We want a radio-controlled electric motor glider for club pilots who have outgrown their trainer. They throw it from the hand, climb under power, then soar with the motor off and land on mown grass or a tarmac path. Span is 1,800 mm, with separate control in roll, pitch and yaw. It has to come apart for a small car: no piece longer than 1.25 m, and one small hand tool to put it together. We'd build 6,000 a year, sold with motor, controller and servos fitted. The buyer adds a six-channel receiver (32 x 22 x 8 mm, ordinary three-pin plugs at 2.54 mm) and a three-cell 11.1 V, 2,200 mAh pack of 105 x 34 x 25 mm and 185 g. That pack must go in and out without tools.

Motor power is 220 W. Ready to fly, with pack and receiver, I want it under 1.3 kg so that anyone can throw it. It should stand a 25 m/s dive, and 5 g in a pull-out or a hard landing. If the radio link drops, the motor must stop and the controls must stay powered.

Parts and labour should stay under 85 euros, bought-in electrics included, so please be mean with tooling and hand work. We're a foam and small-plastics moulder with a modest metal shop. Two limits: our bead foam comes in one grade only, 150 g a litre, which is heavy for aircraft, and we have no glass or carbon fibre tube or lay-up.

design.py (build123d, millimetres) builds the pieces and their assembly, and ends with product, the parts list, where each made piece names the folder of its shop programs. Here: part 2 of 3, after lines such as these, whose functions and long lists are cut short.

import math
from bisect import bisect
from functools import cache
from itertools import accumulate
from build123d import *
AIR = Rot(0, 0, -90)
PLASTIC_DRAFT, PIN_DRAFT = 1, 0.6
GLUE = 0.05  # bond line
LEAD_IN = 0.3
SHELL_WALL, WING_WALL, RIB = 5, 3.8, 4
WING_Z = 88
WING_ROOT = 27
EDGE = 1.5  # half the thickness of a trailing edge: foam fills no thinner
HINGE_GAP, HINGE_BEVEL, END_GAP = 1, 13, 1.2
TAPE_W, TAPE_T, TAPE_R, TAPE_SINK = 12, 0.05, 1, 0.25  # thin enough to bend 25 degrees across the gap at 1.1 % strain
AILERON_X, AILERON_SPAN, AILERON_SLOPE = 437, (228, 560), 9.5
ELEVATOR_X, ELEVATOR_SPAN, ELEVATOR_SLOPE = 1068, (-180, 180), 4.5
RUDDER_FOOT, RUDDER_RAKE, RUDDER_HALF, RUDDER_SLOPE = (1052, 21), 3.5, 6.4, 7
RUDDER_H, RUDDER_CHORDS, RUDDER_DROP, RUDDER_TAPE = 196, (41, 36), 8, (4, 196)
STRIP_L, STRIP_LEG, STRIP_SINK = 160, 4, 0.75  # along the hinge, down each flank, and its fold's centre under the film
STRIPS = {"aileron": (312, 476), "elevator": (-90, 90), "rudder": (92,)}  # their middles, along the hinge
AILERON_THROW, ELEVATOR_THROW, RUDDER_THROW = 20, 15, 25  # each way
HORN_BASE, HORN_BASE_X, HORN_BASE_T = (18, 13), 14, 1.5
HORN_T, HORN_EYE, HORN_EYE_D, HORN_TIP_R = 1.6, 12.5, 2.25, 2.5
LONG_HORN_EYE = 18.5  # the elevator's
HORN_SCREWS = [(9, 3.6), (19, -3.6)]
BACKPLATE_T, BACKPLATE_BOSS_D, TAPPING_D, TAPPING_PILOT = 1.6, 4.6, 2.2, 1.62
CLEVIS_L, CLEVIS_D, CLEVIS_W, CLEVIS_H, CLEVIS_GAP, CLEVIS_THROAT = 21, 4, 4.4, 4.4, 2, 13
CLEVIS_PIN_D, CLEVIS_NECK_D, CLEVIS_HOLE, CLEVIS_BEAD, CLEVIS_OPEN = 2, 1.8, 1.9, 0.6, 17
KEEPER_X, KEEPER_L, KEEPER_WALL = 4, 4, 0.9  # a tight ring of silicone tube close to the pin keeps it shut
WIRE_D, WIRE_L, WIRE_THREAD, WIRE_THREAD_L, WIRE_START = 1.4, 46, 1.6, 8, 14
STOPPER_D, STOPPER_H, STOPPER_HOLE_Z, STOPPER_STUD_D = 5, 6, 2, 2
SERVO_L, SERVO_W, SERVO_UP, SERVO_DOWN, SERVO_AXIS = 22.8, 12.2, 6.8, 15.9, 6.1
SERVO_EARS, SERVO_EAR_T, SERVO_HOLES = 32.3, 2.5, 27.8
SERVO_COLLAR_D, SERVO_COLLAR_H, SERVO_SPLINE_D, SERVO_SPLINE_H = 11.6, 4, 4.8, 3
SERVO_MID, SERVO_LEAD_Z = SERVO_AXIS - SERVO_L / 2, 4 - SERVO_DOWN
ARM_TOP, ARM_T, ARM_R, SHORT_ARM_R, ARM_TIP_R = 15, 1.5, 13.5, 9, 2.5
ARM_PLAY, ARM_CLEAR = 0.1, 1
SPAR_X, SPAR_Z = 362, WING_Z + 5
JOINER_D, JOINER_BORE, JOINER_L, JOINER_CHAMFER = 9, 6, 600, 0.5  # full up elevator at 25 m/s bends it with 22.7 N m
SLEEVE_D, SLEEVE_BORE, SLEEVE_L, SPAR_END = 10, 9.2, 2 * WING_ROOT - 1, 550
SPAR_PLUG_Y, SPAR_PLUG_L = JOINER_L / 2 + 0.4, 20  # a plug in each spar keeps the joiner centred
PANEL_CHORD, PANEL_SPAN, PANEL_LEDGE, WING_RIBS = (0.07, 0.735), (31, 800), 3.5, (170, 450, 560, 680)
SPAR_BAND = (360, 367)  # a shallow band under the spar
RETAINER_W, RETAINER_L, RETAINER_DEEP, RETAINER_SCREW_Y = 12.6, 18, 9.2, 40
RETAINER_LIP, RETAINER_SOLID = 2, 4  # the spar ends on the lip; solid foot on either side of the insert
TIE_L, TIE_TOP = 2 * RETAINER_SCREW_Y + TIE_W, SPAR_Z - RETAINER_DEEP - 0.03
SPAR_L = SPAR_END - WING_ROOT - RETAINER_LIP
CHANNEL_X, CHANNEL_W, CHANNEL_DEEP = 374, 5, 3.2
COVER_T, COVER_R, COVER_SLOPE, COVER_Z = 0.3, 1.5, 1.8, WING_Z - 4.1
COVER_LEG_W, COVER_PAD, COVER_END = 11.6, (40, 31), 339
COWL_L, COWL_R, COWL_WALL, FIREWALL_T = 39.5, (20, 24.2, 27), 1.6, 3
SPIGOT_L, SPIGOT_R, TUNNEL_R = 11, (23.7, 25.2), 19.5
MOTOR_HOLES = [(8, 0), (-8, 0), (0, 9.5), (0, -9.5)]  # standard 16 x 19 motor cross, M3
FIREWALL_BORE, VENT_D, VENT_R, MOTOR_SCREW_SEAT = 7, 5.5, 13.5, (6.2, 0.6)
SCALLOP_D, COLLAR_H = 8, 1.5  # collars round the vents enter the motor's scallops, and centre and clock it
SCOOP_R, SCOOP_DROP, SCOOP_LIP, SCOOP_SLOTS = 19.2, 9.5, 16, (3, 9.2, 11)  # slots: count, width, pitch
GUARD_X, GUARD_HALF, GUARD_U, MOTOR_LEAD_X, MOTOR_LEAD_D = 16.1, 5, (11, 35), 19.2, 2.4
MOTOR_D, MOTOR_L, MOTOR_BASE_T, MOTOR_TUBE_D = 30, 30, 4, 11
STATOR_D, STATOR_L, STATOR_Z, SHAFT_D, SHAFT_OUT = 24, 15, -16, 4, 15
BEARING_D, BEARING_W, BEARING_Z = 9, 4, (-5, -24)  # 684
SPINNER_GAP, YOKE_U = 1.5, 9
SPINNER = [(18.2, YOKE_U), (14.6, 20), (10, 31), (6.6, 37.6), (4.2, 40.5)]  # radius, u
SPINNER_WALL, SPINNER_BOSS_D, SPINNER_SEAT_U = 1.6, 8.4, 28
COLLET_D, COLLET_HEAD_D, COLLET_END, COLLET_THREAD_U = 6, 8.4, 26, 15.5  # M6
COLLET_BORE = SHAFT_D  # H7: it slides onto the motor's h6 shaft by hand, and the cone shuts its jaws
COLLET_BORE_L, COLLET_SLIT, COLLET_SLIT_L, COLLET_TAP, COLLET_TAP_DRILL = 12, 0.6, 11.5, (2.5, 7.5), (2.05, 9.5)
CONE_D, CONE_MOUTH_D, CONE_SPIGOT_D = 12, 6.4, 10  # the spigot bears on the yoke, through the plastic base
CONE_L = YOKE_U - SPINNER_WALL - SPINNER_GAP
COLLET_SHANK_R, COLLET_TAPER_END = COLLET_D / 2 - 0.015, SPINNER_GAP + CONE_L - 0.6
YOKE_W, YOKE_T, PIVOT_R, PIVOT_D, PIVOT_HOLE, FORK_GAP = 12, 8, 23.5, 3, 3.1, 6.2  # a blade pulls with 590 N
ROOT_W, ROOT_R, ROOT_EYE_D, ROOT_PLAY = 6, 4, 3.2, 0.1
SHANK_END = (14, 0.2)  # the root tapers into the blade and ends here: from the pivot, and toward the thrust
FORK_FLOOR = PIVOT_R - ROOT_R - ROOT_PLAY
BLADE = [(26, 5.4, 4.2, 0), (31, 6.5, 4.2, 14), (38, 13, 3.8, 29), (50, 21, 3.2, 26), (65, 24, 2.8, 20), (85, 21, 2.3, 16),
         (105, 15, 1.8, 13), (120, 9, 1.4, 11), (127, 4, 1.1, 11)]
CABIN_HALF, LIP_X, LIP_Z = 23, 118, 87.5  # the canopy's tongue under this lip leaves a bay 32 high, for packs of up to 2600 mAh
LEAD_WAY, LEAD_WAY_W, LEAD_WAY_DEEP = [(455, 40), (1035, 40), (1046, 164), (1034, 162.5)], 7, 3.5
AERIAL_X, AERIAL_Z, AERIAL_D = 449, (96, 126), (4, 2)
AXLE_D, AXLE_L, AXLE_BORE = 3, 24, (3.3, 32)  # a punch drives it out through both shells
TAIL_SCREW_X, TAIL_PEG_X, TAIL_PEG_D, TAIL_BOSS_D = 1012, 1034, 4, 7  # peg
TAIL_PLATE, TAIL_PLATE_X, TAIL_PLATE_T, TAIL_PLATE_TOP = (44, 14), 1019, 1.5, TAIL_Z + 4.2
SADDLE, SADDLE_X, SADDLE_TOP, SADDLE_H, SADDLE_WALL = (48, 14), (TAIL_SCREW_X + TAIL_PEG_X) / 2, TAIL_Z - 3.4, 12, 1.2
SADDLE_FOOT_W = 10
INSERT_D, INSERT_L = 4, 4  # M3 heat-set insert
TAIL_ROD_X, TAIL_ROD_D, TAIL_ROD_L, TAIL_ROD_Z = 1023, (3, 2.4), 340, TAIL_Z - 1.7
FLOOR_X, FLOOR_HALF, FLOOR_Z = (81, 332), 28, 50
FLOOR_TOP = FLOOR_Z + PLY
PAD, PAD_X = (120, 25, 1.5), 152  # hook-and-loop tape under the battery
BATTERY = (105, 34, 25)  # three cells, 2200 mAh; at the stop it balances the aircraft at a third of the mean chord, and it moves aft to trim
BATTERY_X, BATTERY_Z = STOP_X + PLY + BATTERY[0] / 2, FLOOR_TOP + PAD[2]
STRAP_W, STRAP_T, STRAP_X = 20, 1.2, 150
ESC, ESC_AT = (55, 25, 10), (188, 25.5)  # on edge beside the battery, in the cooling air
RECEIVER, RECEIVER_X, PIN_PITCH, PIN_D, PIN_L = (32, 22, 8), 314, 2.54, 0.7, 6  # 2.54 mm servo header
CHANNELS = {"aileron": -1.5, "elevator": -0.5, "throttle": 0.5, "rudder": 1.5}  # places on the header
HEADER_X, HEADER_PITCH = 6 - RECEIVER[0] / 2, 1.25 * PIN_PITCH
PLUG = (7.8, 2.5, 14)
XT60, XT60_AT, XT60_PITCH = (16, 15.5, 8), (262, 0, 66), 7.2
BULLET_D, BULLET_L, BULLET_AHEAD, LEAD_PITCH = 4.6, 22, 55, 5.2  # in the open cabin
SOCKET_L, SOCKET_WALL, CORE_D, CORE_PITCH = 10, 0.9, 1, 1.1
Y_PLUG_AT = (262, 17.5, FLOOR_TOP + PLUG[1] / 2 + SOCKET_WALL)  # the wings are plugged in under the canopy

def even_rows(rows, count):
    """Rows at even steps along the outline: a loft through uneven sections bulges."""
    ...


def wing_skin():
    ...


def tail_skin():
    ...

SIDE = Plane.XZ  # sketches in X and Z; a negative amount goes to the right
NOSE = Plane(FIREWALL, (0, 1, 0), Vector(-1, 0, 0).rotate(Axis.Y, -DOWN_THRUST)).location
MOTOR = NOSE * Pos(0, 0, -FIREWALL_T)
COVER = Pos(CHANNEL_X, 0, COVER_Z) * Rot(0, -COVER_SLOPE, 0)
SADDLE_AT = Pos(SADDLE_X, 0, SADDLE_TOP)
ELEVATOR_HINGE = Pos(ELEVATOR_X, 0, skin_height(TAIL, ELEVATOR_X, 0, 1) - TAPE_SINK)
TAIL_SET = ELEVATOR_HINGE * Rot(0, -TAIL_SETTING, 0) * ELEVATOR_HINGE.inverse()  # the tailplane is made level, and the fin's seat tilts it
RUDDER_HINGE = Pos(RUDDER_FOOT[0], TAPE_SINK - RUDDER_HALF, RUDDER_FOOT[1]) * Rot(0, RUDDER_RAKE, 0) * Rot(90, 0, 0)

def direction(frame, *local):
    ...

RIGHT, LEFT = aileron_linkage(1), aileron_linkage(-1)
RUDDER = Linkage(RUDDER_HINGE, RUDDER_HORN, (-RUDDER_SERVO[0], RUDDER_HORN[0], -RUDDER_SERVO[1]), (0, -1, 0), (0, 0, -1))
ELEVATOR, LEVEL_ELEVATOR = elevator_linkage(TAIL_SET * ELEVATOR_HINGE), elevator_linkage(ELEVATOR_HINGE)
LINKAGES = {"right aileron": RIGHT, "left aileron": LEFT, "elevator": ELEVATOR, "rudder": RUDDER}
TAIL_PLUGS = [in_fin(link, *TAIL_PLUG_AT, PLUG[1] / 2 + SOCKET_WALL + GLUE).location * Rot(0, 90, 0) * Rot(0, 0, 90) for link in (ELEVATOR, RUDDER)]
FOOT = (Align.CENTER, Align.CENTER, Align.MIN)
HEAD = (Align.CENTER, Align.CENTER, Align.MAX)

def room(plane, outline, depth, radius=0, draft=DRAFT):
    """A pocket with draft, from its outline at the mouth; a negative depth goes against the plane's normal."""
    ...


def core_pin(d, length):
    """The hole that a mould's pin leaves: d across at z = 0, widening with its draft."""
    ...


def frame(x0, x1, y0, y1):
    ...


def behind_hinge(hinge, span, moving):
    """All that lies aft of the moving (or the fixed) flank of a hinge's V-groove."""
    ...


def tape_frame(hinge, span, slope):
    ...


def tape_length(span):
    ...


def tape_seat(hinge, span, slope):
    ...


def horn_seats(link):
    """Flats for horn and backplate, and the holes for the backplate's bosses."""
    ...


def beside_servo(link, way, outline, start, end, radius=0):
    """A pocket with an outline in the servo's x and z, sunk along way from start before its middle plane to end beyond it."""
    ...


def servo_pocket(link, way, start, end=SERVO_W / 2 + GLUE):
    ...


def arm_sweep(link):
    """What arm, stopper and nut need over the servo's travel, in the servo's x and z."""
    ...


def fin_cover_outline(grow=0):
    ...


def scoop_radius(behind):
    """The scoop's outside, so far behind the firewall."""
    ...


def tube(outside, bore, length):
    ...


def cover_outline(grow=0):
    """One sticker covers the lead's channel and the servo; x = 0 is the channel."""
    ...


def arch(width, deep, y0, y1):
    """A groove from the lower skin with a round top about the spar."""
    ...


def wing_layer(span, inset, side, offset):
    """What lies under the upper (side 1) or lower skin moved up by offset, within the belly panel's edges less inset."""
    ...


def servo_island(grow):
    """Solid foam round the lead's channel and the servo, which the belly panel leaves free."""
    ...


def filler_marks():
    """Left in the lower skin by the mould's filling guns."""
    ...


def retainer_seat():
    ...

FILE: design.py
@cache
def wing_pockets():
    """All that is sunk into the right wing from below."""
    with BuildPart() as rebate:
        add(wing_layer(PANEL_SPAN, 0, -1, WING_WALL + GLUE))
        add(servo_island(0.3), mode=Mode.SUBTRACT)
    with BuildPart() as hollow:  # between ribs and the spar's bed
        add(wing_layer((PANEL_SPAN[0] + PANEL_LEDGE, PANEL_SPAN[1] - PANEL_LEDGE), PANEL_LEDGE, 1, -WING_WALL))
        add(servo_island(2), mode=Mode.SUBTRACT)
        bed = SLEEVE_D / 2 + RIB
        with BuildSketch(Plane.XY.offset(WING_Z - 12)):
            Polygon(*frame(SPAR_X - bed, SPAR_X + bed, 0, WING_RIBS[2]), align=None)
            Polygon(*frame(SPAR_X - bed - 1, SPAR_X, 0, WING_ROOT + RETAINER_L + RIB), align=None)
            with Locations(*[(SPAR_X, y) for y in WING_RIBS]):
                Rectangle(200, RIB)
        extrude(amount=50, mode=Mode.SUBTRACT)
    channel_end = (RIGHT.servo * Pos(0, 0, SERVO_LEAD_Z + 3)).position.Y
    lead_room = frame(-CHANNEL_W / 2 - 0.2, CHANNEL_W / 2 + 1.6, channel_end - 22, channel_end + 0.5)
    return [rebate.part, hollow.part,
            arch(SLEEVE_D + 2 * GLUE, 12, WING_ROOT - 2, SPAR_END + 0.5), retainer_seat(),
            room(Plane(COVER).offset(-1), frame(-CHANNEL_W / 2, CHANNEL_W / 2, WING_ROOT - 2, channel_end), CHANNEL_DEEP + 1),
            room(Plane(COVER).offset(-1), lead_room, 11, 1),
            room(Plane(COVER), cover_outline(0.6), -3, draft=0),
            servo_pocket(RIGHT, (0, 0, 1), 9), beside_servo(RIGHT, (0, 0, 1), arm_sweep(RIGHT), 9, -2, 1.5),
            behind_hinge(RIGHT.hinge, AILERON_SPAN, False)]


@cache
def make_right_wing():
    with BuildPart() as wing:
        add(wing_skin())
        split(bisect_by=SIDE.offset(-WING_ROOT), keep=Keep.BOTTOM)
        for tool in (*wing_pockets(), tape_seat(RIGHT.hinge, AILERON_SPAN, AILERON_SLOPE)):
            add(tool, mode=Mode.SUBTRACT)
    return wing.part


@cache
def make_right_panel():
    with BuildPart() as panel:
        add(wing_skin())
        add(wing_layer((PANEL_SPAN[0] + GLUE, PANEL_SPAN[1] - GLUE), GLUE, -1, WING_WALL), mode=Mode.INTERSECT)
        band = frame(SPAR_BAND[0] - CHANNEL_X, SPAR_BAND[1] - CHANNEL_X + 2, WING_ROOT, COVER_END)
        for tool in (servo_island(0.4), retainer_seat(), filler_marks(), room(Plane(COVER).offset(0.1), band, -3, draft=0)):
            add(tool, mode=Mode.SUBTRACT)
    return panel.part


@cache
def make_left_panel():
    with BuildPart() as panel:
        mirror(make_right_panel(), about=SIDE)
    return panel.part


@cache
def make_left_wing():
    with BuildPart() as wing:
        mirror(make_right_wing(), about=SIDE)
    return wing.part


@cache
def aileron_blank():
    with BuildPart() as aileron:
        add(wing_skin())
        add(behind_hinge(RIGHT.hinge, AILERON_SPAN, True), mode=Mode.INTERSECT)
        add(tape_seat(RIGHT.hinge, AILERON_SPAN, AILERON_SLOPE), mode=Mode.SUBTRACT)
    return aileron.part


@cache
def make_right_aileron():
    with BuildPart() as aileron:
        add(aileron_blank())
        add(horn_seats(RIGHT), mode=Mode.SUBTRACT)
    return aileron.part


@cache
def make_left_aileron():
    with BuildPart() as aileron:
        mirror(aileron_blank(), about=SIDE)
        add(horn_seats(LEFT), mode=Mode.SUBTRACT)
    return aileron.part


def make_spar():
    return tube(SLEEVE_D, SLEEVE_BORE, SPAR_L)


def make_spar_plug():
    return tube(JOINER_D, 0, SPAR_PLUG_L)


def make_joiner():
    with BuildPart() as joiner:
        add(tube(JOINER_D, JOINER_BORE, JOINER_L))
        chamfer(joiner.edges().filter_by(GeomType.CIRCLE).group_by(SortBy.RADIUS)[-1], JOINER_CHAMFER)
    return joiner.part


def tape(span):
    with BuildPart() as film:
        with BuildSketch():
            RectangleRounded(tape_length(span), TAPE_W, TAPE_R)
        extrude(amount=TAPE_T)
    return film.part


def make_aileron_tape():
    return tape(AILERON_SPAN)


def make_elevator_tape():
    return tape(ELEVATOR_SPAN)


def make_rudder_tape():
    return tape(RUDDER_TAPE)


def strip_radius():
    """Outside the fold, where it runs into both flanks."""
    bevel = math.radians(HINGE_BEVEL)
    return HINGE_GAP / 2 * math.cos(bevel) + STRIP_SINK * math.sin(bevel) - 0.02


def make_hinge_strip():
    """Stuck to both flanks of a hinge's groove, so that a load toward the film does not peel it. The fold's centre lies on y."""
    with BuildPart() as strip:
        with BuildSketch(SIDE):
            for r, mode in ((strip_radius(), Mode.ADD), (strip_radius() - TAPE_T, Mode.SUBTRACT)):
                with BuildLine():
                    fold = CenterArc((0, 0), r, HINGE_BEVEL, 180 - 2 * HINGE_BEVEL)
                    Polyline(fold @ 1, fold @ 1 + (fold % 1) * STRIP_LEG, fold @ 0 - (fold % 0) * STRIP_LEG, fold @ 0)
                make_face(mode=mode)
            with Locations((0, (strip_radius() - TAPE_T) * math.sin(math.radians(HINGE_BEVEL)) - STRIP_LEG * math.cos(math.radians(HINGE_BEVEL)) + 0.001)):
                Rectangle(4 * STRIP_LEG, 1, align=(Align.CENTER, Align.MAX), mode=Mode.SUBTRACT)
        extrude(amount=STRIP_L / 2, both=True)
    return strip.part


def sticker(corners):
    with BuildPart() as cover:
        with BuildSketch() as outline:
            Polygon(*corners, align=None)
            fillet(outline.vertices(), COVER_R)
        extrude(amount=COVER_T)
    return cover.part


def make_servo_cover():
    return sticker(cover_outline())


def make_fin_cover():
    return sticker(fin_cover_outline())


def retainer_bore():
    """The spar's socket, from the outer end."""
    lip = WING_ROOT + RETAINER_LIP - RETAINER_SCREW_Y
    return Pos(0, 0, lip) * core_pin(SLEEVE_D + GLUE, RETAINER_L)


def retainer_blank():
    """z runs outboard from the screw, y down."""
    root = WING_ROOT - RETAINER_SCREW_Y
    with BuildPart() as retainer:
        for length in (root, root + RETAINER_L):
            with BuildSketch():
                Circle(RETAINER_W / 2)
                Rectangle(RETAINER_W, RETAINER_DEEP, align=(Align.CENTER, Align.MIN))
            extrude(amount=length, taper=PIN_DRAFT)
        add(retainer_bore(), mode=Mode.SUBTRACT)
        with Locations(Pos(0, 0, root) * Rot(180, 0, 0)):  # the joiner's lead-in
            CounterSinkHole(SLEEVE_BORE / 2 - 0.025, SLEEVE_BORE / 2 + 2 * LEAD_IN, RETAINER_LIP, 60)
        with Locations(Pos(0, 6.6, -RETAINER_SOLID) * Rot(180, 0, 0)):  # cored out
            with GridLocations(7.6, 0, 2, 1):
                add(core_pin(2, RETAINER_L), mode=Mode.SUBTRACT)
    return retainer.part


def make_wing_retainer():
    """Glued on the spar and into the wing root; a screw through the tie runs in its brass insert, and holds the wing in shear."""
    with BuildPart() as retainer:
        add(retainer_blank())
        Cylinder(INSERT_D / 2, RETAINER_DEEP + 1, rotation=(-90, 0, 0), align=FOOT, mode=Mode.SUBTRACT)
    return retainer.part


# ---------------------------------------------------------------- tail

def tail_plate_body(grow=0):
    """Plate, screw boss and peg; z = 0 is the plate's top, x = 0 its middle."""
    reach = TAIL_PLATE_TOP - SADDLE_TOP - TAIL_PLATE_T
    with BuildPart() as plate:
        with BuildSketch(Plane.XY.offset(-TAIL_PLATE_T)):
            RectangleRounded(TAIL_PLATE[0] + 2 * grow, TAIL_PLATE[1] + 2 * grow, 4)
        extrude(amount=TAIL_PLATE_T + 10 * grow)
        for x, d, length in ((TAIL_SCREW_X, TAIL_BOSS_D, reach + 10 * grow), (TAIL_PEG_X, TAIL_PEG_D, reach + 4)):
            with BuildSketch(Plane.XY.offset(-TAIL_PLATE_T)):
                with Locations((x - TAIL_PLATE_X, 0)):
                    Circle(d / 2 + grow)
            extrude(amount=-length, taper=0.7)
    return plate.part


def tailplane_pockets():
    """All that is sunk into the tailplane from below."""
    with BuildPart() as groove:  # for the stiffener
        with BuildSketch(SIDE):
            with Locations((TAIL_ROD_X, TAIL_ROD_Z)):
                Circle(TAIL_ROD_D[0] / 2 + GLUE)
                Rectangle(TAIL_ROD_D[0] + 2 * GLUE, 6, align=(Align.CENTER, Align.MAX))
        extrude(amount=TAIL_ROD_L / 2 + 0.5, both=True)
    x, y = (size / 2 + 0.2 for size in SADDLE)
    return [groove.part, room(Plane(SADDLE_AT), frame(-x, x, -y, y), -3, draft=0), behind_hinge(ELEVATOR_HINGE, ELEVATOR_SPAN, False)]


def tail_plate_seat():
    return Pos(TAIL_PLATE_X, 0, TAIL_PLATE_TOP) * tail_plate_body(0.15)


@cache
def make_tailplane():
    with BuildPart() as tailplane:
        add(tail_skin())
        for tool in (*tailplane_pockets(), tail_plate_seat(), tape_seat(ELEVATOR_HINGE, ELEVATOR_SPAN, ELEVATOR_SLOPE)):
            add(tool, mode=Mode.SUBTRACT)
    return tailplane.part


@cache
def make_elevator():
    with BuildPart() as elevator:
        add(tail_skin())
        add(behind_hinge(ELEVATOR_HINGE, ELEVATOR_SPAN, True), mode=Mode.INTERSECT)
        for tool in (tape_seat(ELEVATOR_HINGE, ELEVATOR_SPAN, ELEVATOR_SLOPE), horn_seats(LEVEL_ELEVATOR)):
            add(tool, mode=Mode.SUBTRACT)
    return elevator.part


@cache
def make_rudder():
    middle = Plane(RUDDER_HINGE * Pos(0, 0, TAPE_SINK - RUDDER_HALF))
    with BuildPart() as rudder:
        for y, chord in zip((0, RUDDER_H), RUDDER_CHORDS):
            with BuildSketch(Plane(middle.location * Pos(0, y, 0) * Rot(90, 0, 0))):
                Polygon((0, -RUDDER_HALF), (chord, -EDGE), (chord, EDGE), (0, RUDDER_HALF), align=None)
        loft()
        with BuildSketch(middle) as outline:  # the top falls away under the elevator, the heel rises clear of the ground
            Polygon((-1, 0.2), (RUDDER_CHORDS[0] + 1, 4), (RUDDER_CHORDS[0] + 1, RUDDER_H - RUDDER_DROP - 1), (-1, RUDDER_H - 0.2), align=None)
            fillet(outline.vertices().group_by(Axis.X)[-1].sort_by(Axis.Y)[0], 8)
        extrude(amount=2 * RUDDER_HALF, both=True, mode=Mode.INTERSECT)
        add(behind_hinge(RUDDER_HINGE, (-5, RUDDER_H + 5), True), mode=Mode.INTERSECT)
        for tool in (tape_seat(RUDDER_HINGE, RUDDER_TAPE, RUDDER_SLOPE), horn_seats(RUDDER)):
            add(tool, mode=Mode.SUBTRACT)
    return rudder.part


def make_tail_rod():
    return tube(*TAIL_ROD_D, TAIL_ROD_L)


def make_tail_plate():
    with BuildPart() as plate:
        add(tail_plate_body())
        with Locations((TAIL_SCREW_X - TAIL_PLATE_X, 0, 0)):
            CounterSinkHole(1.7, 3.36, counter_sink_angle=90)
        chamfer(plate.edges().group_by(Axis.Z)[0], 0.5)
    return plate.part


def saddle_body(grow=0):
    """Seat, web, foot, ribs and bosses; z = 0 is the seat's top. Grown, it is the pocket in the shells, open above the seat."""
    (length, width), wall = SADDLE, SADDLE_WALL
    x, foot, thick, opening = length / 2 + grow, -SADDLE_H - grow, wall + 2 * grow, 5 if grow else 0
    web, bosses = SIDE.offset(-thick / 2), (TAIL_SCREW_X - SADDLE_X, TAIL_PEG_X - SADDLE_X)
    with BuildPart() as saddle:
        add(room(SIDE, frame(-x, x, foot, opening), -thick / 2, draft=0))
        add(room(web, frame(-x, x, -wall - grow, opening), (wall - width) / 2 - opening, draft=PIN_DRAFT))
        with BuildSketch(web):
            with Locations((0, foot + thick / 2)):
                Rectangle(2 * x, thick)
            with Locations(*[(place, foot / 2 - wall / 4) for place in (thick / 2 - x, *bosses, x - thick / 2)]):
                Rectangle(thick, -foot - wall / 2)
        extrude(amount=(wall - SADDLE_FOOT_W) / 2, taper=PIN_DRAFT)
        mirror(about=SIDE)
        for place, d in zip(bosses, (TAIL_BOSS_D + 1, TAIL_BOSS_D - 0.5)):
            with Locations((place, 0, -wall / 2)):
                Cylinder(d / 2 + grow, INSERT_L + wall + 0.4 + grow, align=HEAD)
    return saddle.part


def saddle_holes():
    """For the insert and the screw's tip, and for the tailplane's peg."""
    with BuildPart() as holes:
        with Locations((TAIL_SCREW_X - SADDLE_X, 0, 0)):
            Cylinder(INSERT_D / 2, INSERT_L, align=HEAD)
            Cylinder(1.7, INSERT_L + 1, align=HEAD)
        with Locations((TAIL_PEG_X - SADDLE_X, 0, -INSERT_L - 0.5)):
            add(core_pin(TAIL_PEG_D - 0.05, INSERT_L + 0.5))
    return holes.part


def make_fin_saddle():
    with BuildPart() as saddle:
        add(saddle_body())
        add(saddle_holes(), mode=Mode.SUBTRACT)
    return saddle.part


# ---------------------------------------------------------------- linkages

def horn_front(eye):
    """The leaning front edge of the horn's blade, from the base to the eye, in x and z."""
    return [(HORN_BASE_X - HORN_BASE[0] / 2, HORN_BASE_T), (-HORN_TIP_R, eye - 1), (-HORN_TIP_R, eye)]


def control_horn(eye):
    rear, root = HORN_BASE_X + HORN_BASE[0] / 2 - 2, HORN_T / 2 + eye * math.tan(math.radians(0.7))
    with BuildPart() as horn:
        with BuildSketch(SIDE):
            with BuildLine():
                Polyline(*horn_front(eye))
                crown = CenterArc((0, eye), HORN_TIP_R, 180, -125)
                Polyline(crown @ 1, (rear, HORN_BASE_T), horn_front(eye)[0])
            make_face()
            with Locations((0, eye)):
                Circle(HORN_EYE_D / 2, mode=Mode.SUBTRACT)
        extrude(amount=HORN_T, both=True)
        add(room(Plane.XY, frame(-10, 30, -root, root), eye + 4, draft=0.7), mode=Mode.INTERSECT)
        with BuildSketch():
            with Locations((HORN_BASE_X, 0)):
                RectangleRounded(*HORN_BASE, 2)
            with Locations(*HORN_SCREWS):
                Circle(TAPPING_D / 2 + 0.15, mode=Mode.SUBTRACT)
        extrude(amount=HORN_BASE_T)
    return horn.part


def make_horn():
    return control_horn(HORN_EYE)


def make_long_horn():
    return control_horn(LONG_HORN_EYE)


def backplate(grip):
    """Its bosses reach through the foam, so that the screws clamp the horn on nylon."""
    with BuildPart() as plate:
        with BuildSketch():
            with Locations((HORN_BASE_X, 0)):
                RectangleRounded(*HORN_BASE, 2)
        extrude(amount=-BACKPLATE_T)
        with BuildSketch():
            with Locations(*HORN_SCREWS):
                Circle(BACKPLATE_BOSS_D / 2)
        extrude(amount=grip, taper=PLASTIC_DRAFT)
        with Locations(*[(x, y, -BACKPLATE_T) for x, y in HORN_SCREWS]):
            add(core_pin(TAPPING_PILOT, BACKPLATE_T + grip), mode=Mode.SUBTRACT)
    return plate.part


def make_backplate():
    return backplate(RIGHT.grip)


def make_short_backplate():
    return backplate(ELEVATOR.grip)


def clevis_cheek(side):
    """The cheek on +y carries the pin."""
    with BuildPart() as cheek:
        with BuildSketch(SIDE.offset(-side * CLEVIS_GAP / 2)):
            SlotCenterPoint((CLEVIS_THROAT / 2, 0), (0, 0), CLEVIS_H)
        extrude(amount=side * (CLEVIS_GAP - CLEVIS_W) / 2)
        if side > 0:
            pin, neck, shoulder, back = CLEVIS_PIN_D / 2, CLEVIS_NECK_D / 2, GLUE - CLEVIS_GAP / 2, -CLEVIS_W / 2 - GLUE
            with BuildSketch():
                Polygon((0, CLEVIS_GAP / 2), (0, back - CLEVIS_BEAD), (neck - LEAD_IN, back - CLEVIS_BEAD), (pin, back - 0.1), (neck, back), (neck, shoulder),
                        (pin, shoulder), (pin, CLEVIS_GAP / 2), align=None)
            revolve(axis=Axis.Y)
    return cheek.part


def clevis_body(bore, opened=0):
    """The pin lies on y; the wire comes from +x. opened: the angle at which the pin's cheek stands off."""
    root = Axis((CLEVIS_THROAT, (CLEVIS_GAP + CLEVIS_W) / 4, 0), (0, 0, 1))
    with BuildPart() as clevis:
        add(clevis_cheek(-1))
        Cylinder(CLEVIS_HOLE / 2, 2 * CLEVIS_W, rotation=(90, 0, 0), mode=Mode.SUBTRACT)
        with BuildSketch(SIDE):
            with Locations((CLEVIS_THROAT, 0)):
                Rectangle(CLEVIS_D - 1, CLEVIS_H, align=(Align.MIN, Align.CENTER))
        extrude(amount=CLEVIS_W / 2, both=True)
        add(clevis_cheek(1).rotate(root, -opened))
        with Locations(Pos(CLEVIS_THROAT + 1, 0, 0) * Rot(0, 90, 0)):
            Cylinder(CLEVIS_D / 2, CLEVIS_L - CLEVIS_THROAT - 1, align=FOOT)
        with Locations(Pos(CLEVIS_THROAT - 1, 0, 0) * Rot(0, 90, 0)):
            Cylinder(bore / 2, CLEVIS_L, align=FOOT, mode=Mode.SUBTRACT)
    return clevis.part


def make_clevis():
    return clevis_body(WIRE_THREAD)


def make_clevis_keeper():
    """As stretched over the cheeks."""
    with BuildPart() as keeper:
        with BuildSketch(Plane.YZ.offset(KEEPER_X)):
            RectangleRounded(CLEVIS_W + 2 * KEEPER_WALL, CLEVIS_H + 2 * KEEPER_WALL, KEEPER_WALL)
            Rectangle(CLEVIS_W - 0.02, CLEVIS_H - 0.02, mode=Mode.SUBTRACT)
        extrude(amount=KEEPER_L)
    return keeper.part


def make_push_wire():
    with BuildPart() as wire:
        with BuildSketch(Plane.YZ):
            Circle(WIRE_D / 2)
        extrude(amount=WIRE_L)
        with BuildSketch(Plane.YZ):
            Circle(WIRE_THREAD / 2)
        extrude(amount=WIRE_THREAD_L)
    return wire.part


def make_stopper():
    with BuildPart() as stopper:
        Cylinder(STOPPER_D / 2, STOPPER_H, align=FOOT)
        chamfer(stopper.edges().group_by(Axis.Z)[-1], 0.3)
        Cylinder(STOPPER_STUD_D / 2, ARM_T + 2 * ARM_PLAY, align=HEAD)
        Cylinder(0.8, ARM_T + 2 * ARM_PLAY + 1.8, align=HEAD)
        with Locations((0, 0, STOPPER_HOLE_Z)):
            Cylinder(1.5, STOPPER_H, align=FOOT, mode=Mode.SUBTRACT)
            Cylinder(WIRE_D / 2 + 0.03, STOPPER_D, rotation=(0, 90, 0), mode=Mode.SUBTRACT)
    return stopper.part


def make_servo_case():
    with BuildPart() as case:
        with BuildSketch(Plane.XY.offset(-SERVO_DOWN)):
            with Locations((SERVO_MID, 0)):
                RectangleRounded(SERVO_L, SERVO_W, 0.6)
        extrude(amount=SERVO_UP + SERVO_DOWN)
        with BuildSketch():
            with Locations((SERVO_MID, 0)):
                RectangleRounded(SERVO_EARS, SERVO_W, 1)
                with GridLocations(SERVO_HOLES, 0, 2, 1):
                    Circle(1, mode=Mode.SUBTRACT)
        extrude(amount=SERVO_EAR_T)
        with BuildSketch(Plane.XY.offset(SERVO_UP)):
            Circle(SERVO_COLLAR_D / 2)
            with Locations((-6.6, 0)):
                Circle(2.8)
        extrude(amount=SERVO_COLLAR_H)
        with Locations((0, 0, SERVO_UP + SERVO_COLLAR_H)):
            Hole(SERVO_SPLINE_D / 2 + 0.05, 4)
        with Locations((SERVO_AXIS, 0, SERVO_LEAD_Z)):
            Box(2, 3.9, 1.7, mode=Mode.SUBTRACT)
    return case.part


def make_servo_output():
    with BuildPart() as output:
        with Locations((0, 0, SERVO_UP + SERVO_COLLAR_H + SERVO_SPLINE_H)):
            Cylinder(SERVO_SPLINE_D / 2, SERVO_SPLINE_H + 3.9, align=HEAD)
            with PolarLocations(SERVO_SPLINE_D / 2, 21, 4):
                Box(0.5, 0.3, SERVO_SPLINE_H - 0.4, align=HEAD, mode=Mode.SUBTRACT)
    return output.part


def single_arm(radius):
    foot = SERVO_UP + SERVO_COLLAR_H + 0.5
    with BuildPart() as arm:
        with BuildSketch(Plane.XY.offset(ARM_TOP)):
            Polygon((0, -3), (radius, -ARM_TIP_R), (radius, ARM_TIP_R), (0, 3), align=None)
            with Locations((radius, 0)):  # the outer hole is opened for the stopper
                Circle(ARM_TIP_R)
                Circle(STOPPER_STUD_D / 2 + 0.05, mode=Mode.SUBTRACT)
            with Locations(*[(radius - step, 0) for step in (2.5, 5, 7.5) if radius - step > 5]):
                Circle(0.5, mode=Mode.SUBTRACT)
        extrude(amount=-ARM_T)
        with Locations((0, 0, foot)):
            Cylinder(SERVO_SPLINE_D / 2 + 1.2, ARM_TOP - foot, align=FOOT)
            Cylinder(SERVO_SPLINE_D / 2, SERVO_SPLINE_H - 0.5, align=FOOT, mode=Mode.SUBTRACT)
        with Locations((0, 0, ARM_TOP)):  # its screw
            Cylinder(1.8, 1, align=FOOT)
        add(cross_recess(2.4, ARM_TOP + 1, 0.8), mode=Mode.SUBTRACT)
    return arm.part


def make_servo_arm():
    return single_arm(ARM_R)


def make_short_arm():
    return single_arm(SHORT_ARM_R)


# ---------------------------------------------------------------- nose and propeller

def cowl_body(wall, front):
    """The cowl's outside, or with a wall its inside, about the thrust line."""
    with BuildPart() as body:
        with BuildSketch(SIDE) as section:
            with BuildLine():
                ThreePointArc((COWL_R[0] - wall, 0), (COWL_R[1] - wall, -COWL_L / 2), (COWL_R[2] - wall, -COWL_L))
                Polyline((COWL_R[2] - wall, -COWL_L), (0, -COWL_L), (0, 0), (COWL_R[0] - wall, 0))
            make_face()
            if front:
                Rectangle(3 * COWL_R[2], 2 * front, mode=Mode.SUBTRACT)
            fillet(section.vertices().group_by(Axis.Y)[-1].sort_by(Axis.X)[-1], 0.8)
        revolve(axis=Axis.Z)
    return body.part


def scoop_body(wall, front):
    """The scoop's outside, or with a wall its inside, from so far behind the firewall to the cowl's rim."""
    with BuildPart() as scoop:
        with Locations(Pos(0, SCOOP_DROP, -COWL_L) * Rot(0, 0, -90)):
            Cone(scoop_radius(COWL_L) - wall, scoop_radius(front) - wall, COWL_L - front, align=FOOT)
    return scoop.part


def scoop_ducts():
    """Slots too narrow for a finger, open from the firewall to the lip and roofed behind it."""
    count, width, pitch = SCOOP_SLOTS
    with BuildPart() as ducts:
        with BuildSketch(Plane.XY.offset(-FIREWALL_T - 0.5)):
            with Locations((0, SCOOP_DROP)):
                with GridLocations(pitch, 0, count, 1):
                    Rectangle(width, SCOOP_R, align=(Align.CENTER, Align.MIN))
        extrude(amount=-COWL_L, taper=-PIN_DRAFT)
        add(scoop_body(COWL_WALL, 0), mode=Mode.INTERSECT)
    return ducts.part


def guard_slot():
    """The mould reaches through the firewall here to form the front of the leads' hook."""
    return room(Plane.XY, frame(GUARD_X - 0.3, GUARD_X + COWL_WALL + 0.3, -GUARD_HALF - 0.3, GUARD_HALF), -GUARD_U[0], draft=PLASTIC_DRAFT)


def lead_guard():
    """A wall beside the bell, on a rib under the leads; they are tucked in from above."""
    rib = (GUARD_HALF, GUARD_HALF + COWL_WALL)
    with BuildPart() as guard:
        add(room(Plane.XY.offset(1 - FIREWALL_T), frame(GUARD_X - 0.1, COWL_R[2], rib[0] - 0.1, rib[1] + 0.1), SPIGOT_L + FIREWALL_T - COWL_L - 0.5, draft=PIN_DRAFT))
        add(cowl_body(COWL_WALL / 2, 0), mode=Mode.INTERSECT)
        add(room(Plane.XY.offset(-GUARD_U[0]), frame(GUARD_X, GUARD_X + COWL_WALL, -GUARD_HALF, rib[1] - 0.1), GUARD_U[0] - GUARD_U[1], draft=PIN_DRAFT))
    return guard.part


def make_cowl():
    """y points down, x to the right."""
    with BuildPart() as cowl:
        add(cowl_body(0, 0))
        add(scoop_body(0, SCOOP_LIP))
        add(cowl_body(COWL_WALL, FIREWALL_T), mode=Mode.SUBTRACT)
        add(scoop_ducts(), mode=Mode.SUBTRACT)
        add(lead_guard())
        add(guard_slot(), mode=Mode.SUBTRACT)
        with Locations((0, 0, -FIREWALL_T)):
            with PolarLocations(VENT_R, 4, 45):
                Cone(SCALLOP_D / 2 - LEAD_IN, SCALLOP_D / 2 - 0.1, COLLAR_H, align=HEAD)
        with Locations(*MOTOR_HOLES):
            CounterBoreHole(1.7, MOTOR_SCREW_SEAT[0] / 2, MOTOR_SCREW_SEAT[1], FIREWALL_T)
        Hole(FIREWALL_BORE / 2, FIREWALL_T)
        with PolarLocations(VENT_R, 4, 45):
            Hole(VENT_D / 2, FIREWALL_T + COLLAR_H)
    return cowl.part


def make_motor_base():
    with BuildPart() as base:
        with BuildSketch():
            Circle(MOTOR_D / 2 - 1)
            with PolarLocations(VENT_R, 4, 45):
                Circle(SCALLOP_D / 2, mode=Mode.SUBTRACT)
            with Locations(*MOTOR_HOLES):
                Circle(1.5, mode=Mode.SUBTRACT)
        extrude(amount=-MOTOR_BASE_T)
        Cylinder(MOTOR_TUBE_D / 2, -BEARING_Z[1], align=HEAD)
        Hole(BEARING_D / 2 - 1)
        for z in BEARING_Z:
            with Locations((0, 0, z)):
                Cylinder(BEARING_D / 2, BEARING_W + (z > -10), align=FOOT, mode=Mode.SUBTRACT)
    return base.part


def make_motor_stator():
    with BuildPart() as stator:
        with Locations((0, 0, STATOR_Z)):
            Cylinder(STATOR_D / 2, STATOR_L)
            Cylinder(STATOR_D / 2 - 1, STATOR_L + 5)  # the coils stand out at both ends
            Cylinder(MOTOR_TUBE_D / 2, MOTOR_L, mode=Mode.SUBTRACT)
            with PolarLocations(STATOR_D / 2 - 1, 12):
                Box(7, 1, MOTOR_L, mode=Mode.SUBTRACT)
    return stator.part


def make_motor_bell():
    with BuildPart() as bell:
        with BuildSketch(Plane.XY.offset(-MOTOR_L)):
            Circle(MOTOR_D / 2)
            with PolarLocations(9, 5):
                Circle(2.8, mode=Mode.SUBTRACT)
        extrude(amount=2)
        with BuildSketch(Plane.XY.offset(-MOTOR_L)):
            Circle(MOTOR_D / 2)
            Circle(MOTOR_D / 2 - 1, mode=Mode.SUBTRACT)
        extrude(amount=MOTOR_L - MOTOR_BASE_T - 1)
        with Locations((0, 0, STATOR_Z)):
            with PolarLocations(STATOR_D / 2 + 1.3, 14):  # magnets
                Box(2, 4.2, STATOR_L)
        with Locations((0, 0, -MOTOR_L)):
            Cylinder(SHAFT_D / 2, MOTOR_L + SHAFT_OUT, align=FOOT)
            Cylinder(SHAFT_D / 2 + 0.8, MOTOR_L + BEARING_Z[1] - 0.05, align=FOOT)
        with Locations((0, 0, BEARING_Z[0] + BEARING_W + 0.05)):  # circlip
            Cylinder(SHAFT_D / 2 + 0.8, 0.6, align=FOOT)
        chamfer(bell.edges().group_by(Axis.Z)[-1], 0.4)
    return bell.part


def make_motor_bearing():
    return tube(BEARING_D, SHAFT_D + 0.04, BEARING_W)


def cone_radius(u):
    """The taper that collet and cone share."""
    return (COLLET_HEAD_D + (CONE_MOUTH_D - COLLET_HEAD_D) * (u - SPINNER_GAP) / CONE_L) / 2


def collet_profile():
    """Radius and u, from the threaded end to the head."""
    return [(COLLET_SHANK_R - 2 * LEAD_IN, COLLET_END), (COLLET_SHANK_R, COLLET_END - 2 * LEAD_IN), (COLLET_SHANK_R, COLLET_TAPER_END + 0.4),
            (cone_radius(COLLET_TAPER_END), COLLET_TAPER_END), (cone_radius(SPINNER_GAP), SPINNER_GAP)]

def make_collet():
    with BuildPart() as collet:
        with BuildSketch(SIDE):
            Polygon((0, SPINNER_GAP), (0, COLLET_END), *collet_profile(), align=None)
        revolve(axis=Axis.Z)
        with Locations(Pos(0, 0, SPINNER_GAP) * Rot(180, 0, 0)):
            CounterSinkHole(COLLET_BORE / 2, SHAFT_D / 2 + LEAD_IN, COLLET_BORE_L, 90)
            Box(2 * COLLET_HEAD_D, COLLET_SLIT, COLLET_SLIT_L, align=HEAD, mode=Mode.SUBTRACT)
        with Locations((0, 0, COLLET_END)):
            CounterSinkHole(COLLET_TAP[0] / 2, COLLET_TAP[0] / 2 + LEAD_IN, COLLET_TAP[1], 90)
            Hole(COLLET_TAP_DRILL[0] / 2, COLLET_TAP_DRILL[1])
    return collet.part


def make_cone():
    shoulder = SPINNER_GAP + CONE_L
    with BuildPart() as cone:
        with BuildSketch(SIDE) as section:
            Polygon((cone_radius(SPINNER_GAP), SPINNER_GAP), (CONE_D / 2, SPINNER_GAP), (CONE_D / 2, shoulder), (CONE_SPIGOT_D / 2, shoulder),
                    (CONE_SPIGOT_D / 2, YOKE_U), (CONE_MOUTH_D / 2, YOKE_U), (CONE_MOUTH_D / 2, shoulder), align=None)
            corners = section.vertices().group_by(Axis.X)
            chamfer([corners[-1].sort_by(Axis.Y)[0], corners[-2].sort_by(Axis.Y)[-1]], LEAD_IN)
        revolve(axis=Axis.Z)
    return cone.part


def spinner_base_hollow():
    with BuildPart() as hollow:
        with Locations((0, 0, SPINNER_GAP)):
            Cone(COWL_R[0] - SPINNER_WALL, SPINNER[0][0] - SPINNER_WALL + 0.4, CONE_L, align=FOOT)
        fillet(hollow.edges().group_by(Axis.Z)[-1], SPINNER_WALL / 2)
    return hollow.part


def make_spinner_base():
    with BuildPart() as base:
        with Locations((0, 0, SPINNER_GAP)):
            Cone(COWL_R[0], SPINNER[0][0], YOKE_U - SPINNER_GAP, align=FOOT)
        add(spinner_base_hollow(), mode=Mode.SUBTRACT)
        with BuildSketch(Plane.XY.offset(YOKE_U)):  # the rim centres the spinner and keys on the yoke
            Circle(SPINNER[0][0] - SPINNER_WALL - 0.6)
            Circle(SPINNER[0][0] - 2 * SPINNER_WALL - 0.6, mode=Mode.SUBTRACT)
            Rectangle(3 * COWL_R[0], YOKE_W + 0.2, mode=Mode.SUBTRACT)
        extrude(amount=1.5)
        Cylinder(CONE_SPIGOT_D / 2 + 0.1, 3 * YOKE_U, mode=Mode.SUBTRACT)
    return base.part


def spinner_hollow():
    """The inside round the screw's boss, and the notches for the yoke."""
    inside = [(r - SPINNER_WALL, u) for r, u in SPINNER[:3]]
    with BuildPart() as hollow:
        with BuildSketch(SIDE):
            with BuildLine():
                ThreePointArc(*inside)
                Polyline(inside[-1], (SPINNER_BOSS_D / 2 + 1.4, SPINNER[3][1] - 1.4), (SPINNER_BOSS_D / 2 + 0.2, SPINNER[3][1] - 1.4),
                         (SPINNER_BOSS_D / 2, COLLET_END), (0, COLLET_END), (0, YOKE_U), inside[0])
            make_face()
        revolve(axis=Axis.Z)
        add(room(Plane.XY.offset(YOKE_U), frame(-PIVOT_R, PIVOT_R, -YOKE_W / 2 - 0.3, YOKE_W / 2 + 0.3), YOKE_T + 0.2, draft=PLASTIC_DRAFT))
    return hollow.part


def make_spinner():
    tip = SPINNER[-1][1]
    with BuildPart() as spinner:
        with BuildSketch(SIDE):
            with BuildLine():
                Spline(*SPINNER)
                Polyline(SPINNER[-1], (0, tip), (0, YOKE_U), SPINNER[0])
            make_face()
        revolve(axis=Axis.Z)
        add(spinner_hollow(), mode=Mode.SUBTRACT)
        with Locations((0, 0, tip)):
            Cone(2.7, 2.9, tip - SPINNER_SEAT_U, align=HEAD, mode=Mode.SUBTRACT)
            Hole(COLLET_TAP[0] / 2 + 0.15)
    return spinner.part


def make_yoke():
    """z = 0 is the plane of the pivots."""
    with BuildPart() as yoke:
        with BuildSketch(SIDE):
            SlotCenterToCenter(2 * PIVOT_R, YOKE_T)
            with GridLocations(2 * PIVOT_R, 0, 2, 1):
                Circle(PIVOT_HOLE / 2, mode=Mode.SUBTRACT)
        extrude(amount=YOKE_W / 2, both=True)
        with PolarLocations(FORK_FLOOR + YOKE_T, 2):
            Box(2 * YOKE_T, FORK_GAP, 2 * YOKE_T, mode=Mode.SUBTRACT)
        with Locations(Pos(0, 0, -YOKE_T / 2) * Rot(180, 0, 0)):
            CounterSinkHole(COLLET_D / 2, COLLET_D / 2 + LEAD_IN, counter_sink_angle=90)
    return yoke.part


def blade_plane(row):
    """Across the blade: x from the trailing to the leading edge, y toward the thrust."""
    return Plane((row[0] - PIVOT_R, 0, 0), Vector(0, 1, 0).rotate(Axis.X, row[3]), (1, 0, 0))


def make_blade():
    """The pivot lies on y; the square heel meets the fork's floor when the blade is open."""
    with BuildPart() as blade:
        for row in even_rows(BLADE, 18):
            _, chord, thick, _ = row
            with BuildSketch(blade_plane(row)):
                with BuildLine():
                    Spline((-chord / 2, 0.35), (-chord / 5, 0.5 * thick), (chord / 5, 0.6 * thick), (0.42 * chord, 0.36 * thick), (chord / 2, 0),
                           (0.42 * chord, -0.28 * thick), (chord / 5, -0.4 * thick), (-chord / 5, -0.34 * thick), (-chord / 2, -0.35))
                    Line((-chord / 2, -0.35), (-chord / 2, 0.35))
                make_face()
        loft()
        with BuildSketch(SIDE):
            Circle(ROOT_R)
            Rectangle(ROOT_R, ROOT_R - 1, align=(Align.MAX, Align.MIN))
            Polygon((0, ROOT_R), (0, -ROOT_R), SHANK_END, align=None)
            Circle(ROOT_EYE_D / 2, mode=Mode.SUBTRACT)
        extrude(amount=ROOT_W / 2, both=True)
    return blade.part


# ---------------------------------------------------------------- electrics

def make_battery():
    with BuildPart() as pack:
        Box(*BATTERY, align=FOOT)
        fillet(pack.edges(), 1.5)
    return pack.part


def make_battery_pad():
    with BuildPart() as pad:
        Box(*PAD, align=FOOT)
    return pad.part


def make_strap():
    """Round the battery and under the floor; z = 0 is the floor's underside."""
    high = BATTERY_Z + BATTERY[2] - FLOOR_Z
    with BuildPart() as strap:
        with BuildSketch(Plane.YZ):
            with Locations((0, high / 2)):
                RectangleRounded(BATTERY[1] + 2 * STRAP_T, high + 2 * STRAP_T, 1.8)
                RectangleRounded(BATTERY[1], high, 0.6, mode=Mode.SUBTRACT)
        extrude(amount=STRAP_W / 2, both=True)
    return strap.part


def make_controller_sleeve():
    with BuildPart() as sleeve:
        with BuildSketch(Plane.YZ):
            RectangleRounded(*ESC[1:], 2)
            RectangleRounded(ESC[1] - 1, ESC[2] - 1, 1.5, mode=Mode.SUBTRACT)
        extrude(amount=ESC[0] / 2 - 3, both=True)
    return sleeve.part


def make_controller_board():
    length, width, high = ESC[0], ESC[1] - 1, ESC[2] - 1
    with BuildPart() as board:
        Box(length, width, 1.6)
        with Locations((-6, 0, -0.8)):
            with GridLocations(7, 7, 4, 3):  # switching transistors
                Box(5, 6, 1.7, align=HEAD)
        with Locations((-6, 0, -high / 2)):  # heat spreader
            Box(30, width - 3, 2, align=FOOT)
        with Locations((-12, 0, 0.8), (2, 0, 0.8)):  # processor and 5 V regulator
            Box(7, 7, 2, align=FOOT)
        with Locations((length / 2 - 10, 0, 0)):
            with GridLocations(0, 11, 1, 2):  # capacitors
                Cylinder(high / 2, 12, rotation=(0, 90, 0))
    return board.part


def make_receiver():
    with BuildPart() as receiver:
        Box(*RECEIVER, align=FOOT)
        fillet(receiver.edges().filter_by(Axis.Z), 1.5)
        with Locations((HEADER_X, 0, RECEIVER[2])):
            with GridLocations(PIN_PITCH, HEADER_PITCH, 3, 6):
                Cylinder(PIN_D / 2, PIN_L, align=FOOT)
    return receiver.part


def make_servo_plug():
    with BuildPart() as plug:
        Box(*PLUG, align=FOOT)
        chamfer(plug.edges().filter_by(Axis.Z).group_by(Axis.Y)[-1], 0.6)  # its key
        with GridLocations(PIN_PITCH, 0, 3, 1):
            Cylinder(PIN_D / 2 - 0.01, PIN_L + 0.5, align=FOOT, mode=Mode.SUBTRACT)
    return plug.part


def make_servo_socket():
    with BuildPart() as socket:
        with Locations((0, 0, PIN_L + 1)):
            Box(PLUG[0] + 2 * SOCKET_WALL, PLUG[1] + 2 * SOCKET_WALL, PIN_L + 1 + SOCKET_L, align=HEAD)
        Box(PLUG[0] + 0.1, PLUG[1] + 0.1, PIN_L + 1, align=FOOT, mode=Mode.SUBTRACT)
        with GridLocations(PIN_PITCH, 0, 3, 1):
            Cylinder(PIN_D / 2, PIN_L, align=FOOT)
    return socket.part


def xt60_outline(shrink):
    with BuildSketch(Plane.YZ) as outline:
        Rectangle(XT60[1] - 2 * shrink, XT60[2] - 2 * shrink)
        chamfer(outline.vertices().group_by(Axis.X)[-1], 2.4 - shrink)  # keyed against reversal
    return outline.sketch


def make_battery_plug():
    with BuildPart() as plug:
        extrude(xt60_outline(0), XT60[0])
        extrude(xt60_outline(0.8), XT60[0] / 2, mode=Mode.SUBTRACT)
    return plug.part


def make_battery_socket():
    with BuildPart() as socket:
        extrude(xt60_outline(0), -XT60[0] / 2)
        extrude(xt60_outline(0.79), XT60[0] / 2 - 0.2)
    return socket.part


def make_bullet():
    with BuildPart() as bullet:
        Cylinder(BULLET_D / 2, BULLET_L, rotation=(0, 90, 0))
        chamfer(bullet.edges().filter_by(GeomType.CIRCLE), 0.8)
    return bullet.part


# ---------------------------------------------------------------- standard parts

def cross_recess(size, top, deep):
    with BuildPart() as recess:
        with BuildSketch(Plane.XY.offset(top)):
            Rectangle(size, size / 4)
            Rectangle(size / 4, size)
        extrude(amount=-deep)
    return recess.part


def pan_screw(d, length, head, high, point=0):
    with BuildPart() as screw:
        Cylinder(head / 2, high, align=FOOT)
        fillet(screw.edges().group_by(Axis.Z)[-1], high / 2)
        Cylinder(d / 2, length - point, align=HEAD)
        if point:
            with Locations((0, 0, point - length)):
                Cone(0.2, d / 2, point, align=HEAD)
        add(cross_recess(head / 2, high, 0.6 * high), mode=Mode.SUBTRACT)
    return screw.part


def countersunk_m3(length):
    with BuildPart() as screw:
        Cone(1.5, 3.36, 1.86, align=HEAD)
        Cylinder(1.5, length, align=HEAD)
        with BuildSketch():
            RegularPolygon(1, 6, major_radius=False)
        extrude(amount=-1.3, mode=Mode.SUBTRACT)
    return screw.part


def set_screw_m3(length):
    with BuildPart() as screw:
        Cylinder(1.5, length, align=HEAD)
        chamfer(screw.edges().group_by(Axis.Z)[0], 0.35)
        with BuildSketch():
            RegularPolygon(0.75, 6, major_radius=False)
        extrude(amount=-0.4 * length, mode=Mode.SUBTRACT)
    return screw.part


def nut(d, flats, high, collar=0):
    with BuildPart() as piece:
        with BuildSketch():
            RegularPolygon(flats / 2, 6, major_radius=False)
        extrude(amount=high)
        Cylinder(flats / 2 - 0.1, high + collar, align=FOOT)
        Cylinder(d / 2, high + collar, align=FOOT, mode=Mode.SUBTRACT)
    return piece.part


def button_m3(length):
    with BuildPart() as screw:
        with BuildSketch(SIDE):
            with BuildLine():
                Polyline((1.15, 1.65), (0, 1.65), (0, -length), (1.15, -length), (1.5, 0.35 - length), (1.5, 0), (2.85, 0), (2.85, 0.25))
                RadiusArc((2.85, 0.25), (1.15, 1.65), -3)
            make_face()
        revolve(axis=Axis.Z)
        with BuildSketch(Plane.XY.offset(1.65)):
            RegularPolygon(1, 6, major_radius=False)
        extrude(amount=-1.1, mode=Mode.SUBTRACT)
    return screw.part


def make_axle():
    with BuildPart() as pin:
        Cylinder(AXLE_D / 2, AXLE_L, align=FOOT)
        chamfer(pin.edges().filter_by(GeomType.CIRCLE), LEAD_IN)
        with BuildSketch(Plane.XY.offset(AXLE_L)):  # the ridges beside its grooves bite into the well, and are left off
            with PolarLocations(AXLE_D / 2, 3):
                Rectangle(0.3, 0.3, rotation=45)
        extrude(amount=-AXLE_L / 2, mode=Mode.SUBTRACT)
    return pin.part


def make_insert():
    with BuildPart() as insert:
        Cylinder(INSERT_D / 2, INSERT_L, align=HEAD)
        Hole(1.5)
    return insert.part


# ---------------------------------------------------------------- the product's frame

def at(point, frame=Location()):
    """A point of the aircraft, or of one of its frames, in the product's coordinates."""
    return [round(v, 4) for v in (AIR * frame * Pos(*point)).position]


def way(vector, frame=Location()):
    return [round(v, 6) for v in direction(AIR * frame, *vector)]


AFT, FORE, UP, DOWN, STARBOARD, PORT = (way(v) for v in ((1, 0, 0), (-1, 0, 0), (0, 0, 1), (0, 0, -1), (0, 1, 0), (0, -1, 0)))
THRUST, TAIL_UP = way((0, 0, 1), NOSE), way((0, 0, 1), TAIL_SET)
SIDES = (1, -1)
CONTROLLER_AT = Pos(*ESC_AT, FLOOR_TOP + ESC[1] / 2 + GLUE) * Rot(-90, 0, 0)
BULLETS = [CONTROLLER_AT * Pos(-BULLET_AHEAD, k * LEAD_PITCH, -3) for k in (-1, 0, 1)]
HEADER = {name: Pos(RECEIVER_X + HEADER_X, slot * HEADER_PITCH, FLOOR_TOP + RECEIVER[2]) for name, slot in CHANNELS.items()}
Y_PLUGS = [Pos(Y_PLUG_AT[0], side * Y_PLUG_AT[1], Y_PLUG_AT[2]) * Rot(0, 90, 0) * Rot(0, 0, 90) for side in SIDES]
RETAINERS = [Plane((SPAR_X, side * RETAINER_SCREW_Y, SPAR_Z), (side, 0, 0), (0, side, 0)).location for side in SIDES]
AILERON_TAPES = [tape_frame(link.hinge, [side * y for y in AILERON_SPAN], AILERON_SLOPE) for side, link in zip(SIDES, (RIGHT, LEFT))]
HINGE_STRIPS = [(name, link.hinge * Pos(0, -along if link is LEFT else along, -STRIP_SINK)) for name, link in LINKAGES.items() for along in STRIPS[name.split()[-1]]]
COVERS = [COVER * Pos(0, 0, -COVER_T), COVER * Rot(180, 0, 0)]


def cable(d, finish, *stations):
    """Each station: a point and the way on from there, in the aircraft's frame."""
    return {"d": d, "finish": finish, "through": [["airframe", at(p), way(Vector(v).normalized())] for p, v in stations]}


def servo_lead(*stations):
    """Ground, 5 V and signal side by side. A station's third entry leads from core to core; without it the lead lies flat to the seam."""
    def core(k, point, ahead, across=None):
        return Vector(point) + (Vector(across) if across else Vector(0, CORE_PITCH, 0).cross(Vector(ahead).normalized())) * k, ahead

    return [cable(CORE_D, f"{colour} plastic", *(core(k, *station) for station in stations)) for k, colour in zip((-1, 0, 1), ("brown", "red", "orange"))]


def looms():
    aft, fore, up, down = (1, 0, 0), (-1, 0, 0), (0, 0, 1), (0, 0, -1)
    on = lambda place, *point: (place * Pos(*point)).position
    out, behind = [], direction(NOSE, 0, 0, -1)
    for k, bullet, colour in zip((-1, 0, 1), BULLETS, ("red", "yellow", "black")):  # motor, hook and groove to bullets to controller
        across = k * (MOTOR_LEAD_D + 0.1)
        foot = math.sqrt((MOTOR_D / 2 - 1) ** 2 - across**2)
        out.append(cable(MOTOR_LEAD_D, colour + " rubber", (on(MOTOR, foot, across, -MOTOR_BASE_T / 2), direction(NOSE, 1, 0, -0.35)),
                         (on(NOSE, MOTOR_LEAD_X, across, -GUARD_U[0] - 1), behind), (on(NOSE, MOTOR_LEAD_X, across, -COWL_L - 6), behind),
                         (on(bullet, -BULLET_L / 2, 0, 0), aft)))
        out.append(cable(MOTOR_LEAD_D, colour + " rubber", (on(bullet, BULLET_L / 2, 0, 0), aft), (on(CONTROLLER_AT, -ESC[0] / 2, k * LEAD_PITCH, 0), aft)))
    for side, colour in zip(SIDES, ("red", "black")):  # battery to plug to controller
        y, z, turn, pad = side * XT60_PITCH / 2, XT60_AT[2], XT60_AT[0] + XT60[0], on(CONTROLLER_AT, ESC[0] / 2, side * 10.5, 0)
        out.append(cable(3, colour + " rubber", ((BATTERY_X + BATTERY[0] / 2, y, z), aft), ((XT60_AT[0] - XT60[0] / 2, y, z), aft)))
        out.append(cable(3, colour + " rubber", ((turn, y, z), aft), ((turn + (pad.Y - y) / 2, (pad.Y + y) / 2, z - side * 2), (0, 1, 0)),
                         ((turn, pad.Y, z - side * 4), fore), (pad, fore)))
    plug = {name: (place.position + (0, 0, PLUG[2]), up, (PIN_PITCH, 0, 0)) for name, place in HEADER.items()}
    level, on_end, pins = (0, CORE_PITCH, 0), (0, 0, -CORE_PITCH), (0, PIN_PITCH, 0)
    x, y, top = plug["throttle"][0]
    out += servo_lead(plug["throttle"], ((x - 8, y, top + 8), fore), ((XT60_AT[0], 16, top), (-1, 0.3, -0.3), level),
                      (on(CONTROLLER_AT, ESC[0] / 2, 0, 0), fore, level))
    for side, link in zip(SIDES, (RIGHT, LEFT)):  # Y-lead, and the ailerons' own leads
        x, y, z = Y_PLUG_AT[0], side * Y_PLUG_AT[1], Y_PLUG_AT[2]
        tail = x - SOCKET_L
        out += servo_lead(plug["aileron"], (plug["aileron"][0] + (-8, side * 6, 10), (-1, side * 0.8, 0)), ((tail, y, z + 12), fore, level),
                          ((tail - 6, y, z + 6), down, level), ((tail, y, z), aft, pins))
        outboard, flat, channel = (0, side, 0), (CORE_PITCH, 0, 0), COVER_Z + CHANNEL_DEEP / 2
        notch = on(link.servo, SERVO_AXIS - 1, 0, SERVO_LEAD_Z)
        out += servo_lead(((x + PLUG[2], y, z), aft, pins), ((RECEIVER_X, y, z + 8), (1, 0, 0.5), level), ((SPAR_X - 8, side * 7, TIE_TOP - 9), (1, 0, 0.2)),
                          ((CHANNEL_X - 2, side * 11, TIE_TOP - 3), (0.6, side * 0.7, 0.5), on_end), ((CHANNEL_X, side * CABIN_HALF, channel), outboard, on_end),
                          ((CHANNEL_X, side * 45, channel), outboard, flat), ((CHANNEL_X, notch.Y - side * 20, channel), outboard, flat),
                          ((CHANNEL_X - 0.5, notch.Y - side * 5, notch.Z - 1), (0, side, 0.2), on_end), (notch, aft, on_end))
    for side, name, link, place in zip(SIDES, ("elevator", "rudder"), (ELEVATOR, RUDDER), TAIL_PLUGS):  # extension leads down the boom and up the fin
        y, ahead, spread = side * 1.2, direction(place, 0, 0, 1), direction(place, PIN_PITCH, 0, 0)
        (x0, z0), (x1, z1), (x2, z2) = LEAD_WAY[:3]
        climb, tail = Vector(x2 - x1, 0, z2 - z1).normalized(), on(place, 0, 0, -SOCKET_L)
        bend = Vector(x1, y, z1) + climb * (tail.Z - z1 - LEAD_WAY_W)
        spread *= math.copysign(1, spread.Z)
        out += servo_lead(plug[name], (plug[name][0] + (7, 0, 6), aft), ((RECEIVER_X + 24, y, 66), (1, 0, -0.5)), ((SPAR_X + 24, y, 54), (1, 0, -0.1)),
                          ((x0, y, z0), aft), ((x1 - LEAD_WAY_W, y, z1), aft), (Vector(x1, y, z1) + climb * LEAD_WAY_W, climb), (bend, climb), (tail, ahead, -spread))
        notch, head = on(link.servo, SERVO_AXIS - 1, 0, SERVO_LEAD_Z), on(place, 0, 0, PLUG[2])  # the servo's own short lead
        out += servo_lead((head, ahead, level), ((head + notch) / 2 + ahead * 6, notch - head, level), (notch, -ahead, level))
    # The receiver's aerial ends free in its tube.
    out.append(cable(1, "grey plastic", ((RECEIVER_X + RECEIVER[0] / 2, -8, FLOOR_TOP + 4), aft), ((SPAR_X + 30, -6, 62), (1, 0, 0.1)),
                     ((AERIAL_X, 0, AERIAL_Z[0] - 8), up), ((AERIAL_X, 0, AERIAL_Z[1] - 2), up)))
    return out


def made(folder, material, finish, **more):
    return {"folder": folder, "material": material, "finish": finish, **more}


def bought(name, material, finish, grams, **more):
    return {"bought": name, "material": material, "finish": finish, "grams": grams, **more}


def thread(male, d, pitch, start, end):
    return {"male": male, "d": d, "pitch": pitch, "from": start, "to": end}


def put(copies, source, travel, **more):
    return {"put": copies.split(", "), "from": source, "travel": travel, **more}


def back(vector):
    return [-v for v in vector]


SURFACES = {"right aileron": ("Right aileron-1", "Aileron tape-1", AILERON_THROW, "Backplate-1"),
            "left aileron": ("Left aileron-1", "Aileron tape-2", AILERON_THROW, "Backplate-2"),
            "elevator": ("Elevator-1", "Elevator tape-1", ELEVATOR_THROW, "Short backplate-1"),
            "rudder": ("Rudder-1", "Rudder tape-1", RUDDER_THROW, "Backplate-3")}
NUMBERS = {name: k for k, name in enumerate(LINKAGES, 1)}


def horn_screws(name):
    return [f"Horn screw-{2 * NUMBERS[name] - k}" for k in (1, 0)]


def horn_copy(name):
    return {"elevator": "Long horn-1", "rudder": "Horn-3"}.get(name, f"Horn-{NUMBERS[name]}")


def servo_parts(name):
    k = NUMBERS[name]
    return [f"Servo case-{k}", f"Servo output-{k}", {"elevator": "Short arm-1", "rudder": "Servo arm-3"}.get(name, f"Servo arm-{k}")]


def hinge_strips(name):
    return [f"Hinge strip-{k}" for k, (surface, _) in enumerate(HINGE_STRIPS, 1) if surface == name]


def control_bodies(name):
    k, (surface, _, _, plate) = NUMBERS[name], SURFACES[name]
    stopper, rod = [f"Stopper-{k}", f"Stopper screw-{k}", f"Stopper nut-{k}"], [f"Push wire-{k}", f"Clevis-{k}", f"Clevis keeper-{k}"]
    rods = {f"{name} stopper": stopper, f"{name} rod": rod} if name == "elevator" else {f"{name} rod": stopper + rod}
    return {name: [surface, horn_copy(name), plate, *horn_screws(name)], f"{name} arm": servo_parts(name)[1:], **rods}
